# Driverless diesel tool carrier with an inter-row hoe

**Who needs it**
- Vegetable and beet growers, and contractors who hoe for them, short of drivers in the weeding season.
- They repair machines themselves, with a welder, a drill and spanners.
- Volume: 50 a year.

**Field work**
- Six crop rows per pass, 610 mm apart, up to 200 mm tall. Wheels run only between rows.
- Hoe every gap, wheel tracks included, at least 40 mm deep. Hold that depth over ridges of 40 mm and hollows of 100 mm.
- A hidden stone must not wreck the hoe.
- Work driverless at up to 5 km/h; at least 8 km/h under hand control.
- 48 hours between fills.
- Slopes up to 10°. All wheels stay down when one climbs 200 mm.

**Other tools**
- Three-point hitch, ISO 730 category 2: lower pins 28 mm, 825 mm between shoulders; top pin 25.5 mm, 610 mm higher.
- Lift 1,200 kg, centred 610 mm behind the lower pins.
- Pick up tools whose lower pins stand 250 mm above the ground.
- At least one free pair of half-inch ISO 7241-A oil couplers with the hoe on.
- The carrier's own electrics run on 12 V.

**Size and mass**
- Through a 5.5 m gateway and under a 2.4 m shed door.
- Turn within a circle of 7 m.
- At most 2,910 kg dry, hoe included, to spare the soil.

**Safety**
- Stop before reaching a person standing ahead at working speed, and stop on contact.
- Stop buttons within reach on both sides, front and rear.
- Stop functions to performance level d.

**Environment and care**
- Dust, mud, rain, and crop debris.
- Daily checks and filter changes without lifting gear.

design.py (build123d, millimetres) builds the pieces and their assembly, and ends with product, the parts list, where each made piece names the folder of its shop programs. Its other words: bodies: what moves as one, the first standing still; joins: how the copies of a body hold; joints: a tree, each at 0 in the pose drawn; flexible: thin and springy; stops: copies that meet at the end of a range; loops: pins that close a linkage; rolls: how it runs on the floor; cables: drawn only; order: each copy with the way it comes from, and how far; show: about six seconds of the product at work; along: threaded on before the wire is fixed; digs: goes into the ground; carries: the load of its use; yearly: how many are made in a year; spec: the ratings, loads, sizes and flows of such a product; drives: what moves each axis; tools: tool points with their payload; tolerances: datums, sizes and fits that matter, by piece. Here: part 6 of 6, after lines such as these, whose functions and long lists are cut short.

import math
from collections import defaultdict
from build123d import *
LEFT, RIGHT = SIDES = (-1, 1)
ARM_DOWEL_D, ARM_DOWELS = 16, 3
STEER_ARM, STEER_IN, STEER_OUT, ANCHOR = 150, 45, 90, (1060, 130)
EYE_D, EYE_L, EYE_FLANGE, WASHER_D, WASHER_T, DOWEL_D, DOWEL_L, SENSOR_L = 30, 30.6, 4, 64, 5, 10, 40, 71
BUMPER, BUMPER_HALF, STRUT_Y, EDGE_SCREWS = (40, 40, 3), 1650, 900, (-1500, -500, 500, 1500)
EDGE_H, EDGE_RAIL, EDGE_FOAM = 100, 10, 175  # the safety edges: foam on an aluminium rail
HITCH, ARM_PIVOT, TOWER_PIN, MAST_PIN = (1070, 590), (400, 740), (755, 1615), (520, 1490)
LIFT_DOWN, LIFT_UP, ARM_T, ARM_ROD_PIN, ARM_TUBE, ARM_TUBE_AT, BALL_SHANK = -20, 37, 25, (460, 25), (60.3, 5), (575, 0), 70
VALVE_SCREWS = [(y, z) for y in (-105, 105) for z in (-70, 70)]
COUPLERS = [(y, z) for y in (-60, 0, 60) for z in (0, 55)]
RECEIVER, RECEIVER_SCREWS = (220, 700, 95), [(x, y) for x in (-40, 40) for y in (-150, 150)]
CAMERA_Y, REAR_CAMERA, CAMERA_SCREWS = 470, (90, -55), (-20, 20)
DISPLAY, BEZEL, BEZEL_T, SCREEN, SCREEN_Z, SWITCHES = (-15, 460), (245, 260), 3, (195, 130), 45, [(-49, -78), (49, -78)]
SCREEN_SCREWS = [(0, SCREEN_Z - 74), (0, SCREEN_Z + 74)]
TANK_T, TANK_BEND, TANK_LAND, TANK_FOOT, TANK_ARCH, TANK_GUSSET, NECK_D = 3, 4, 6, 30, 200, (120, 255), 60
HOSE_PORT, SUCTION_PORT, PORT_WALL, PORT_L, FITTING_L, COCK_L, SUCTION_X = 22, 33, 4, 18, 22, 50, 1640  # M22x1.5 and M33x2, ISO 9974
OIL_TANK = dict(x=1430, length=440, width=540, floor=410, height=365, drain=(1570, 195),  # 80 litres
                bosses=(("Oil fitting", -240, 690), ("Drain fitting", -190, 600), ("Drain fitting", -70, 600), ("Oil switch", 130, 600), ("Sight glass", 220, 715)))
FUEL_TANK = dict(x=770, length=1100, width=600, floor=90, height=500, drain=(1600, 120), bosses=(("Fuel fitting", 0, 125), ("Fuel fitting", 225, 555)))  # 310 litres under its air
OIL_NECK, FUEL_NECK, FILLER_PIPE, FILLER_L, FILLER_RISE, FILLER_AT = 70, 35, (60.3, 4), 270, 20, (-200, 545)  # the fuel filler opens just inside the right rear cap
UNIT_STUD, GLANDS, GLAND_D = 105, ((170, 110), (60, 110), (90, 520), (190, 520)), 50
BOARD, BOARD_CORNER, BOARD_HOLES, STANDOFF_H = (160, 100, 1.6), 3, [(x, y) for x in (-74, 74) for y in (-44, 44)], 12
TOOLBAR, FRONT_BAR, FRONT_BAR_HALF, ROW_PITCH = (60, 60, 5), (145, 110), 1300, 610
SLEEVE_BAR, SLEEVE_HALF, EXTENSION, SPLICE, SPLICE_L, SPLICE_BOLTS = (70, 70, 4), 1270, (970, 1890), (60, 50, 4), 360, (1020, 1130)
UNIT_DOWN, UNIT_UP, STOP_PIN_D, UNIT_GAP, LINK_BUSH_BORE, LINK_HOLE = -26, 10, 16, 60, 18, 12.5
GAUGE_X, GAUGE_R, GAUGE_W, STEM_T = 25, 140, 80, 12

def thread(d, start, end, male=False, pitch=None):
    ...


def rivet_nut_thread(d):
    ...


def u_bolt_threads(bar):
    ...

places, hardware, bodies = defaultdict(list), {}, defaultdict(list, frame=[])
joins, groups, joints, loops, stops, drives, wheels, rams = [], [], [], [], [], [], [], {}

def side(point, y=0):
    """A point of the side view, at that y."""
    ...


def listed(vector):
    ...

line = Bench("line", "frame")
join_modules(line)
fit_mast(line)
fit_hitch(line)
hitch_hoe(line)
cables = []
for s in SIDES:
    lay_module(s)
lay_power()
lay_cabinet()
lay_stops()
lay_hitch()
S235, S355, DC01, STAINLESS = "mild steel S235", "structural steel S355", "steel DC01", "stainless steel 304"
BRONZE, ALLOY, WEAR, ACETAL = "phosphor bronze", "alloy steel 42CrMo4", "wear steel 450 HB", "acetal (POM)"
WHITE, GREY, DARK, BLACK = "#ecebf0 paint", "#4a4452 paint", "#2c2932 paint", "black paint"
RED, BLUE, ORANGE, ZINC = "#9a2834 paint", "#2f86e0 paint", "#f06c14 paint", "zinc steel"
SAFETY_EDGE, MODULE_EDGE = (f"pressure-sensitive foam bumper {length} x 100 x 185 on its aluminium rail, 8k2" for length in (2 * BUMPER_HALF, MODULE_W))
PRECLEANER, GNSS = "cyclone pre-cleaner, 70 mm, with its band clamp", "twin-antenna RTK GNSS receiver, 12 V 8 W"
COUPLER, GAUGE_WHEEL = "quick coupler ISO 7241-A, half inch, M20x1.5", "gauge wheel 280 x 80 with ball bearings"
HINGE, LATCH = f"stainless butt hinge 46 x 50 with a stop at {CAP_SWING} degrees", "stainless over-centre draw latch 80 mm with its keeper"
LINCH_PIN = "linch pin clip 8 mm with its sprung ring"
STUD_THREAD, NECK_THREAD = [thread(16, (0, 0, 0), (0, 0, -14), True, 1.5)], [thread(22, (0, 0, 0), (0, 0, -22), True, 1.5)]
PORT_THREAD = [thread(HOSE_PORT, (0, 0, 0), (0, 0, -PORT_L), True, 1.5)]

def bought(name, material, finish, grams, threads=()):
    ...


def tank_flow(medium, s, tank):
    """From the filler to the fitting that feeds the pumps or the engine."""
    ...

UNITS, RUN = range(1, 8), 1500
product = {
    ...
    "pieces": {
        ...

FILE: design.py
        "Fuel filler neck": bought("weld-on filler neck M60x2, 35 high", S235, DARK, 190, [thread(NECK_D, (0, 0, FUEL_NECK - 15), (0, 0, FUEL_NECK), True, 2)]),
        "Filler cap": bought("vented filler cap M60x2", "PA6", "#4a4038 plastic", 130, [thread(NECK_D, (0, 0, -15), (0, 0, 0), False, 2)]),
        "Fuel cap": bought("unvented fuel cap M60x2, FKM seal", "PA6", "black plastic", 130, [thread(NECK_D, (0, 0, -15), (0, 0, 0), False, 2)]),
        "Breather": bought("fill-limiting fuel tank breather M22x1.5 with dip tube and 0.8 mm bleed hole, roll-over float valve, 0.1 bar relief and dust filter, FKM seal", "aluminium", "aluminium", 140, PORT_THREAD),
        "Battery": bought("lead-acid starter battery L5, 12 V 95 Ah", "PP", "black plastic", 23000),
        "Terminal fuse": bought("battery pole clamp with a 100 A fuse and cover", "PA6", "red plastic", 160),
        "Navigation computer": bought("fanless navigation computer with inertial unit and 4G modem, 12 V 40 W", "aluminium", "black anodised aluminium", 3200),
        "Valve controller": bought("mobile machine controller, 16 PWM outputs of 3 A, CAN, 12 V 5 W", "aluminium", "aluminium", 1500),
        "Safety controller": bought("safety controller for vehicles, PL d: inputs for stop buttons, radio stop, 8k2 and scanner, monitored reset, 4 safe outputs, 2 read-back inputs, CAN, 12 V 3 W", "aluminium", "yellow paint", 700),
        "Fuse box": bought("fuse box with a remote battery isolator, 12 V 100 A", "PA6", "black plastic", 800),
        "Radio receiver": bought("radio receiver of the hand control, with a two-channel PL d stop output and CAN, 12 V 2 W", "PA6", "yellow plastic", 400),
        "Standoff": {"bought": f"STANDOFF M3x{STANDOFF_H}"},
        "Stud": {"bought": "STUD M5x15"},
        "Gasket": bought("self-adhesive EPDM foam strip 15 x 6", "foam", "black rubber", 30),
        "Gland": bought("multi-cable gland M50x1.5", "PA6", "black plastic", 70, [thread(GLAND_D, (0, 0, 0), (0, 0, -14), True, 1.5)]),
        "Gland nut": bought("gland lock nut M50x1.5", "PA6", "black plastic", 12, [thread(GLAND_D, (0, 0, 0), (0, 0, 8), False, 1.5)]),
        "Stop collar": bought("yellow backing disc for a 22 mm stop button", "PC", "yellow plastic", 9),
        "Stop button": bought("emergency stop mushroom head, 22 mm, turn to release", "PA6", "red plastic", 40, NECK_THREAD),
        "Selector switch": bought("selector switch head, 22 mm", "PA6", "black plastic", 30, NECK_THREAD),
        "Contact block": bought("contact block, 2 contacts, 24 V 4 A, for a 22 mm head", "PA6", "grey plastic", 35, [thread(22, (0, 0, 0), (0, 0, 24), False, 1.5)]),
        "Stub antenna": bought("4G stub antenna, M16 stud", "ASA", "black plastic", 90, STUD_THREAD),
        "Whip antenna": bought("remote control whip antenna, M16 stud", "ASA", "black plastic", 80, STUD_THREAD),
        "Puck antenna": bought("WLAN puck antenna, M16 stud", "ASA", "white plastic", 50, STUD_THREAD),
        "Beacon": bought("LED beacon 12 V 3 W, M16 stud", "PC", "#5a6a8c plastic", 120, STUD_THREAD),
        "Panel nut": {"bought": "ISO4035 M16x1.5"},
        "Screen": bought("sealed touch display, 8 inch, 12 V 6 W", "PC", "black plastic", 900, [thread(5, (y, z - SCREEN_Z, 0), (y, z - SCREEN_Z, -12)) for y, z in SCREEN_SCREWS]),
        "Small grommet": bought("cable grommet for a hole of 20 in 8 mm plate", "rubber EPDM", "black rubber", 4),
        "Medium grommet": bought("cable grommet for a hole of 32 in 8 mm plate", "rubber EPDM", "black rubber", 7),
        "Large grommet": bought("cable grommet for a hole of 64 in 8 mm plate", "rubber EPDM", "black rubber", 15),
        "Web grommet": bought("cable grommet for a hole of 20 in 3 mm plate", "rubber EPDM", "black rubber", 3),
        "Firewall grommet": bought("cable grommet for a hole of 64 in 2 mm sheet", "rubber EPDM", "black rubber", 10),
        "Beam grommet": bought("split sealing grommet for a hole of 50 in a thick wall", "rubber EPDM", "black rubber", 16),
        "Wide washer": bought("wide washer ISO 7093 M6", "steel", ZINC, 3),
        "Fuel fitting": bought("hose fitting M22x1.5 for 6 mm fuel hose, FKM seal", "steel", ZINC, 90, PORT_THREAD),
        "Oil fitting": bought("hose fitting M22x1.5 for 16 mm return hose, NBR seal", "steel", ZINC, 85, PORT_THREAD),
        "Suction fitting": bought("ball cock M33x2 with a tail for 32 mm suction hose, NBR seal", "steel", ZINC, 520, [thread(SUCTION_PORT, (0, 0, 0), (0, 0, -PORT_L), True, 2)]),
        "Drain fitting": bought("hose fitting M22x1.5 for 10 mm drain hose, NBR seal", "steel", ZINC, 85, PORT_THREAD),
        "Drain plug": bought("drain plug M22x1.5, FKM seal", "steel", ZINC, 95, PORT_THREAD),
        "Sight glass": bought("oil sight glass M22x1.5, NBR seal", "aluminium", "aluminium", 35, PORT_THREAD),
        "Oil switch": bought("oil level and temperature switch M22x1.5, NBR seal, 12 V", "stainless steel", STAINLESS, 130, PORT_THREAD),
        "Level sender": bought("tubular fuel level sender M22x1.5, 505 long, FKM seal, 12 V", "aluminium", "aluminium", 260, PORT_THREAD),
        "Rail plug": bought("ribbed end plug for 33.7 tube", "LDPE", "black plastic", 6),
        "Grease nipple": bought("grease nipple DIN 71412 M8", "steel", ZINC, 5, [thread(8, (0, 0, 0), (0, 0, -7), True)]),
        "Hoop leaf": bought(HINGE, "stainless steel", STAINLESS, 32),
        "Cap leaf": bought(HINGE, "stainless steel", STAINLESS, 28),
        "Latch": bought(LATCH, "stainless steel", STAINLESS, 40),
        "Latch keeper": bought(LATCH, "stainless steel", STAINLESS, 20),
        "Rivet nut M6": bought("knurled countersunk rivet nut M6, grip 3 to 5.5", "steel", ZINC, 4, [rivet_nut_thread(6)]),
        "Rivet nut M8": bought("knurled countersunk rivet nut M8, grip 3 to 5.5", "steel", ZINC, 5.5, [rivet_nut_thread(8)]),
        "Dowel": {"bought": f"ISO2338 {DOWEL_D}x{DOWEL_L}"},
        "Arm dowel": bought(f"hardened and ground dowel pin ISO 8734 {ARM_DOWEL_D}m6x{DOWEL_L}", "bearing steel 100Cr6", "blackened steel", 62),
        "Handle": bought("recessed folding handle 120 x 96", "stainless steel", "#8c8c98 steel", 260),
        "Stop buffer": bought("polyurethane buffer sleeve 69 x 53 x 75", "TPU", "black plastic", 140),
        "Safety edge": bought(SAFETY_EDGE, "foam", "black rubber", 5500),
        "Edge rail": bought(SAFETY_EDGE, "aluminium", "black anodised aluminium", 4500, [thread(6, (0, y, 0), (-EDGE_RAIL, y, 0)) for y in EDGE_SCREWS]),
        "Module edge": bought(MODULE_EDGE, "foam", "black rubber", 1100),
        "Module edge rail": bought(MODULE_EDGE, "aluminium", "black anodised aluminium", 950),
        "Receiver base": bought(GNSS, "aluminium", BLACK, 2400, [thread(8, (x, y, 0), (x, y, 20)) for x, y in RECEIVER_SCREWS]),
        "Receiver dome": bought(GNSS, "ASA", "white plastic", 1300),
        "Camera": bought("sealed Ethernet camera, 12 V 4 W", "aluminium", "#4a4858 paint", 520, [thread(6, (x, 0, 0), (x, 0, 14)) for x in CAMERA_SCREWS]),
        "Laser scanner": bought("outdoor safety laser scanner, 190 degrees wide, with layers 15 degrees each way, two safe outputs and a safe input for a second one, 12 V 8 W", "aluminium", BLACK, 1200),
        "Hitch valve": bought("proportional valve, 4 sections, one with a float position, with CAN node and Ethernet switch, 12 V 50 W", "cast iron", BLACK, 24000, [thread(8, (0, y, z), (-20, y, z)) for y, z in VALVE_SCREWS] + [thread(20, (0, y, z), (-16, y, z), False, 1.5) for y, z in COUPLERS]),
        "Coupler": bought(COUPLER, "steel", ZINC, 300, [thread(20, (0, 0, 0), (0, 0, -14), True, 1.5)]),
        "Dust cap": bought(COUPLER, "PVC", "yellow plastic", 15),
        "Ball end": bought("weld-on lower link catch hook, category 2, with its ball", "structural steel S355", DARK, 2300),
        "Top link": bought("turnbuckle top link, category 2, 500 to 740 mm", "steel", ZINC, 5500),
        "Arm bush": bought("flanged self-lubricating bush 25 x 32 x 32, graphite-plugged bronze", BRONZE, BRONZE, 92),
        "Rod bush": bought("self-lubricating bush 25 x 32 x 25, graphite-plugged bronze", BRONZE, BRONZE, 63),

        "Spar bush": bought("self-lubricating bush 25 x 32 x 60, graphite-plugged bronze", BRONZE, BRONZE, 150),
        "Link bush": bought("flanged self-lubricating bush 18 x 24 x 24 with a dust lip, oil-filled sintered bronze", BRONZE, BRONZE, 42),
        "Spring pin": bought("spring pin ISO 8752 8x45", "spring steel", ZINC, 9),  # as fitted; it is 8.5 when free and takes up the hole's scatter
        "Linch pin": bought(LINCH_PIN, "steel", ZINC, 28),
        "Linch ring": {**bought(LINCH_PIN, "spring steel", ZINC, 9), "flexible": True},
        "Gauge wheel": bought(GAUGE_WHEEL, "PA6", "#3a3238 rubber", 2400),
        "Gauge sleeve": bought(GAUGE_WHEEL, "steel", ZINC, 220),
        "Small U bolt": bought("square U bolt M12 for 60 mm tube", "steel", ZINC, 230, u_bolt_threads(TOOLBAR)),
        "Large U bolt": bought("square U bolt M12 for 70 mm tube", "steel", ZINC, 260, u_bolt_threads(SLEEVE_BAR)),
        **hardware,
    },
    "bodies": bodies,
    "joins": joins,
    "joints": joints,
    "loops": loops,
    "stops": stops,
    "drives": drives,
    "tools": [{"on": "Ball end-1", "at": listed(side(HITCH)), "payload_kg": 1200}],
    "carries": [{"on": ["Ball end-1", "Ball end-2"], "newtons": 11800}],
    "rolls": {"along": [-1, 0, 0], "wheels": wheels},
    "digs": [f"Share-{k}" for k in UNITS],
    # Each steering arm is screwed to its stub, and the dowel holes are drilled and reamed through both; the two are stamped as a pair, with a match mark
    "tolerances": {"together": [["Steering stub", "Steering arm"]]},
    # Rails. 12 V, or 14.4 V at most while the 90 A alternator charges the 95 Ah battery: 50 mm2 to the starter, and from the terminal fuse 16 mm2 to the isolator and fuse box (60 A).
    #   One selector switch works the isolator's coil, by its own 4 mm cable, from a 3 A fuse on the battery's side of the isolator.
    #   Fuse box to the navigation computer (5 A; it feeds display and antennas), the valve controller (30 A) and the stop board (20 A, for 13.2 A at 14.4 V),
    #   which feeds safety controller, scanners, radio receiver and beacon (2.6 A on a 3.15 A fuse).
    #   Three safe rails, each behind a fuse of its own and two 8 A force-guided relays in series; currents at 14.4 V:
    #   valves, 4.2 A on 7.5 A: by the controller both swash plates, and the gear pump's dump valve, without which steering and hitch have no pressure;
    #   brakes, 3.6 A on 7.5 A: the two brake valves; engine, 2.6 A on 5 A: the fuel pump, and the engine's run input by its own 5 mm cable.
    # Stops. The safety controller alone drives the relays. It reads their break contacts back in two chains, each on an input of its own, before it pulls that group in:
    #   the four of valves and brakes, which it can thus check after a scanner stop with the engine running, and the two of the engine. It drops all six for:
    #   a stop button, 4, with two contacts each in two chains, by the stop board (the right pair comes by the right loom);
    #   the hand control's stop button, or the loss of its link while it steers: the radio receiver's two channels, by a 6 mm cable with its supply and CAN;
    #   a safety edge, 3 in series with the 8k2 in the last, by one 5 mm cable through the beam and a loop to each module;
    #   or a missed heartbeat from the controllers, by a 6 mm CAN cable.
    #   Then the pumps go to neutral, the dump valve opens, the brakes close, the holding valves lock, the engine stops and the fuel line shuts.
    #   The scanner, by its own 7 mm cable through the beam, drops valves and brakes only. Its head is 780 above the ground and its layers run from level to 30 degrees down:
    #   it sees a body 300 high from 650 ahead of the foam between the wheels, and right up to the foam in their tracks.
    #   The lower scanner reports through it, by a 5 mm cable, and sees such a body from 30 to 640 ahead. The first one's stop field reaches 2500 ahead, over the whole width;
    #   the robot stops in 440 from 5 km/h, its limit when driverless, and in 1200 from 9.8 km/h under the hand control.
    #   The scanner's outer field first slows the robot to 2 km/h, from which it stops in 85; the edges' foam gives 120.
    #   The other selector switch, by its own 4 mm cable, resets the safety controller when it is turned and let go; held, it does nothing.
    # Oil. Two closed loops of 400 bar, 67 l/min, one a side, and 210 bar, 33 l/min from the gear pump for steering, brakes and hitch.
    # Wheel motors, 4: their side's pump, whose swash plate the controller sets (1 A); hoses A, B and drain from that side's manifold.
    #   A side's two motors share its oil freely, so each finds its speed in a turn; the divider's bypass (1.5 A) shuts only while the speed sensors show slip.
    #   The drains have a gallery of their own in each manifold, a 12 mm hose through the beam, and a 16 mm one to the tank; so has the pumps' case.
    # Wheel brakes, 4, applied by springs: that manifold's brake valve (1.5 A), driven by the stop board; one 8 mm hose each.
    # Speed sensors, 4, steering angle sensors, 2, and the fuel level sender: the CAN node of their manifold; one 6 or 5 mm cable each.
    # Steering cylinders, 2: the manifold's steering valve (2 A); two 12 mm hoses each. Lift and boom cylinders: the hitch valve (4 A); likewise.
    #   Their position sensors, 3: the hitch valve's node; one 5 mm cable each. The hitch sinks by its weight, and floats when the valve opens the holding valves.
    # Nodes: the left manifold by its 8 mm cable, the right one by the right loom, the hitch valve by the mast loom (power, CAN and Ethernet).
    # Receiver and cameras: the hitch valve's node. Beacon (0.25 A) and fuel pump (2 A): the stop board, by the right loom.
    # Oil level and temperature switch: the valve controller, by a 6 mm cable; it stops the engine.
    # The fan is belt-driven on the engine, whose own controller has a 6 mm CAN cable, and injects only while its run input is live.
    "cables": cables,
    "order": groups + line.steps,
    "show": [
        {"move": {"roll": RUN, **{f"unit {k} wheel": round(math.degrees(RUN / GAUGE_R)) for k in UNITS}}, "seconds": 2, "steady": True},
        {"move": {"hitch lift": LIFT_UP, "boom lift": 45, **{f"unit {k} float": UNIT_DOWN for k in UNITS}}, "seconds": 1},
        {"move": {"left steering": -39, "right steering": -39}, "seconds": 1},
        {"move": {"left steering": STEER_OUT, "right steering": -22}, "seconds": 1},
        {"move": {"left steering": 0, "right steering": 0}, "seconds": 0.8},
        {"move": {"hitch lift": 0, "boom lift": 0, **{f"unit {k} float": 0 for k in UNITS}}, "seconds": 1},
    ],
    "spec": {"grams": 2910000, "size": [None, None, 2150], "volts": 12, "mates": [["Pump plate-1", "PCD 381"]],
             "flows": [tank_flow("diesel", RIGHT, FUEL_TANK), tank_flow("oil", LEFT, OIL_TANK)]},
}
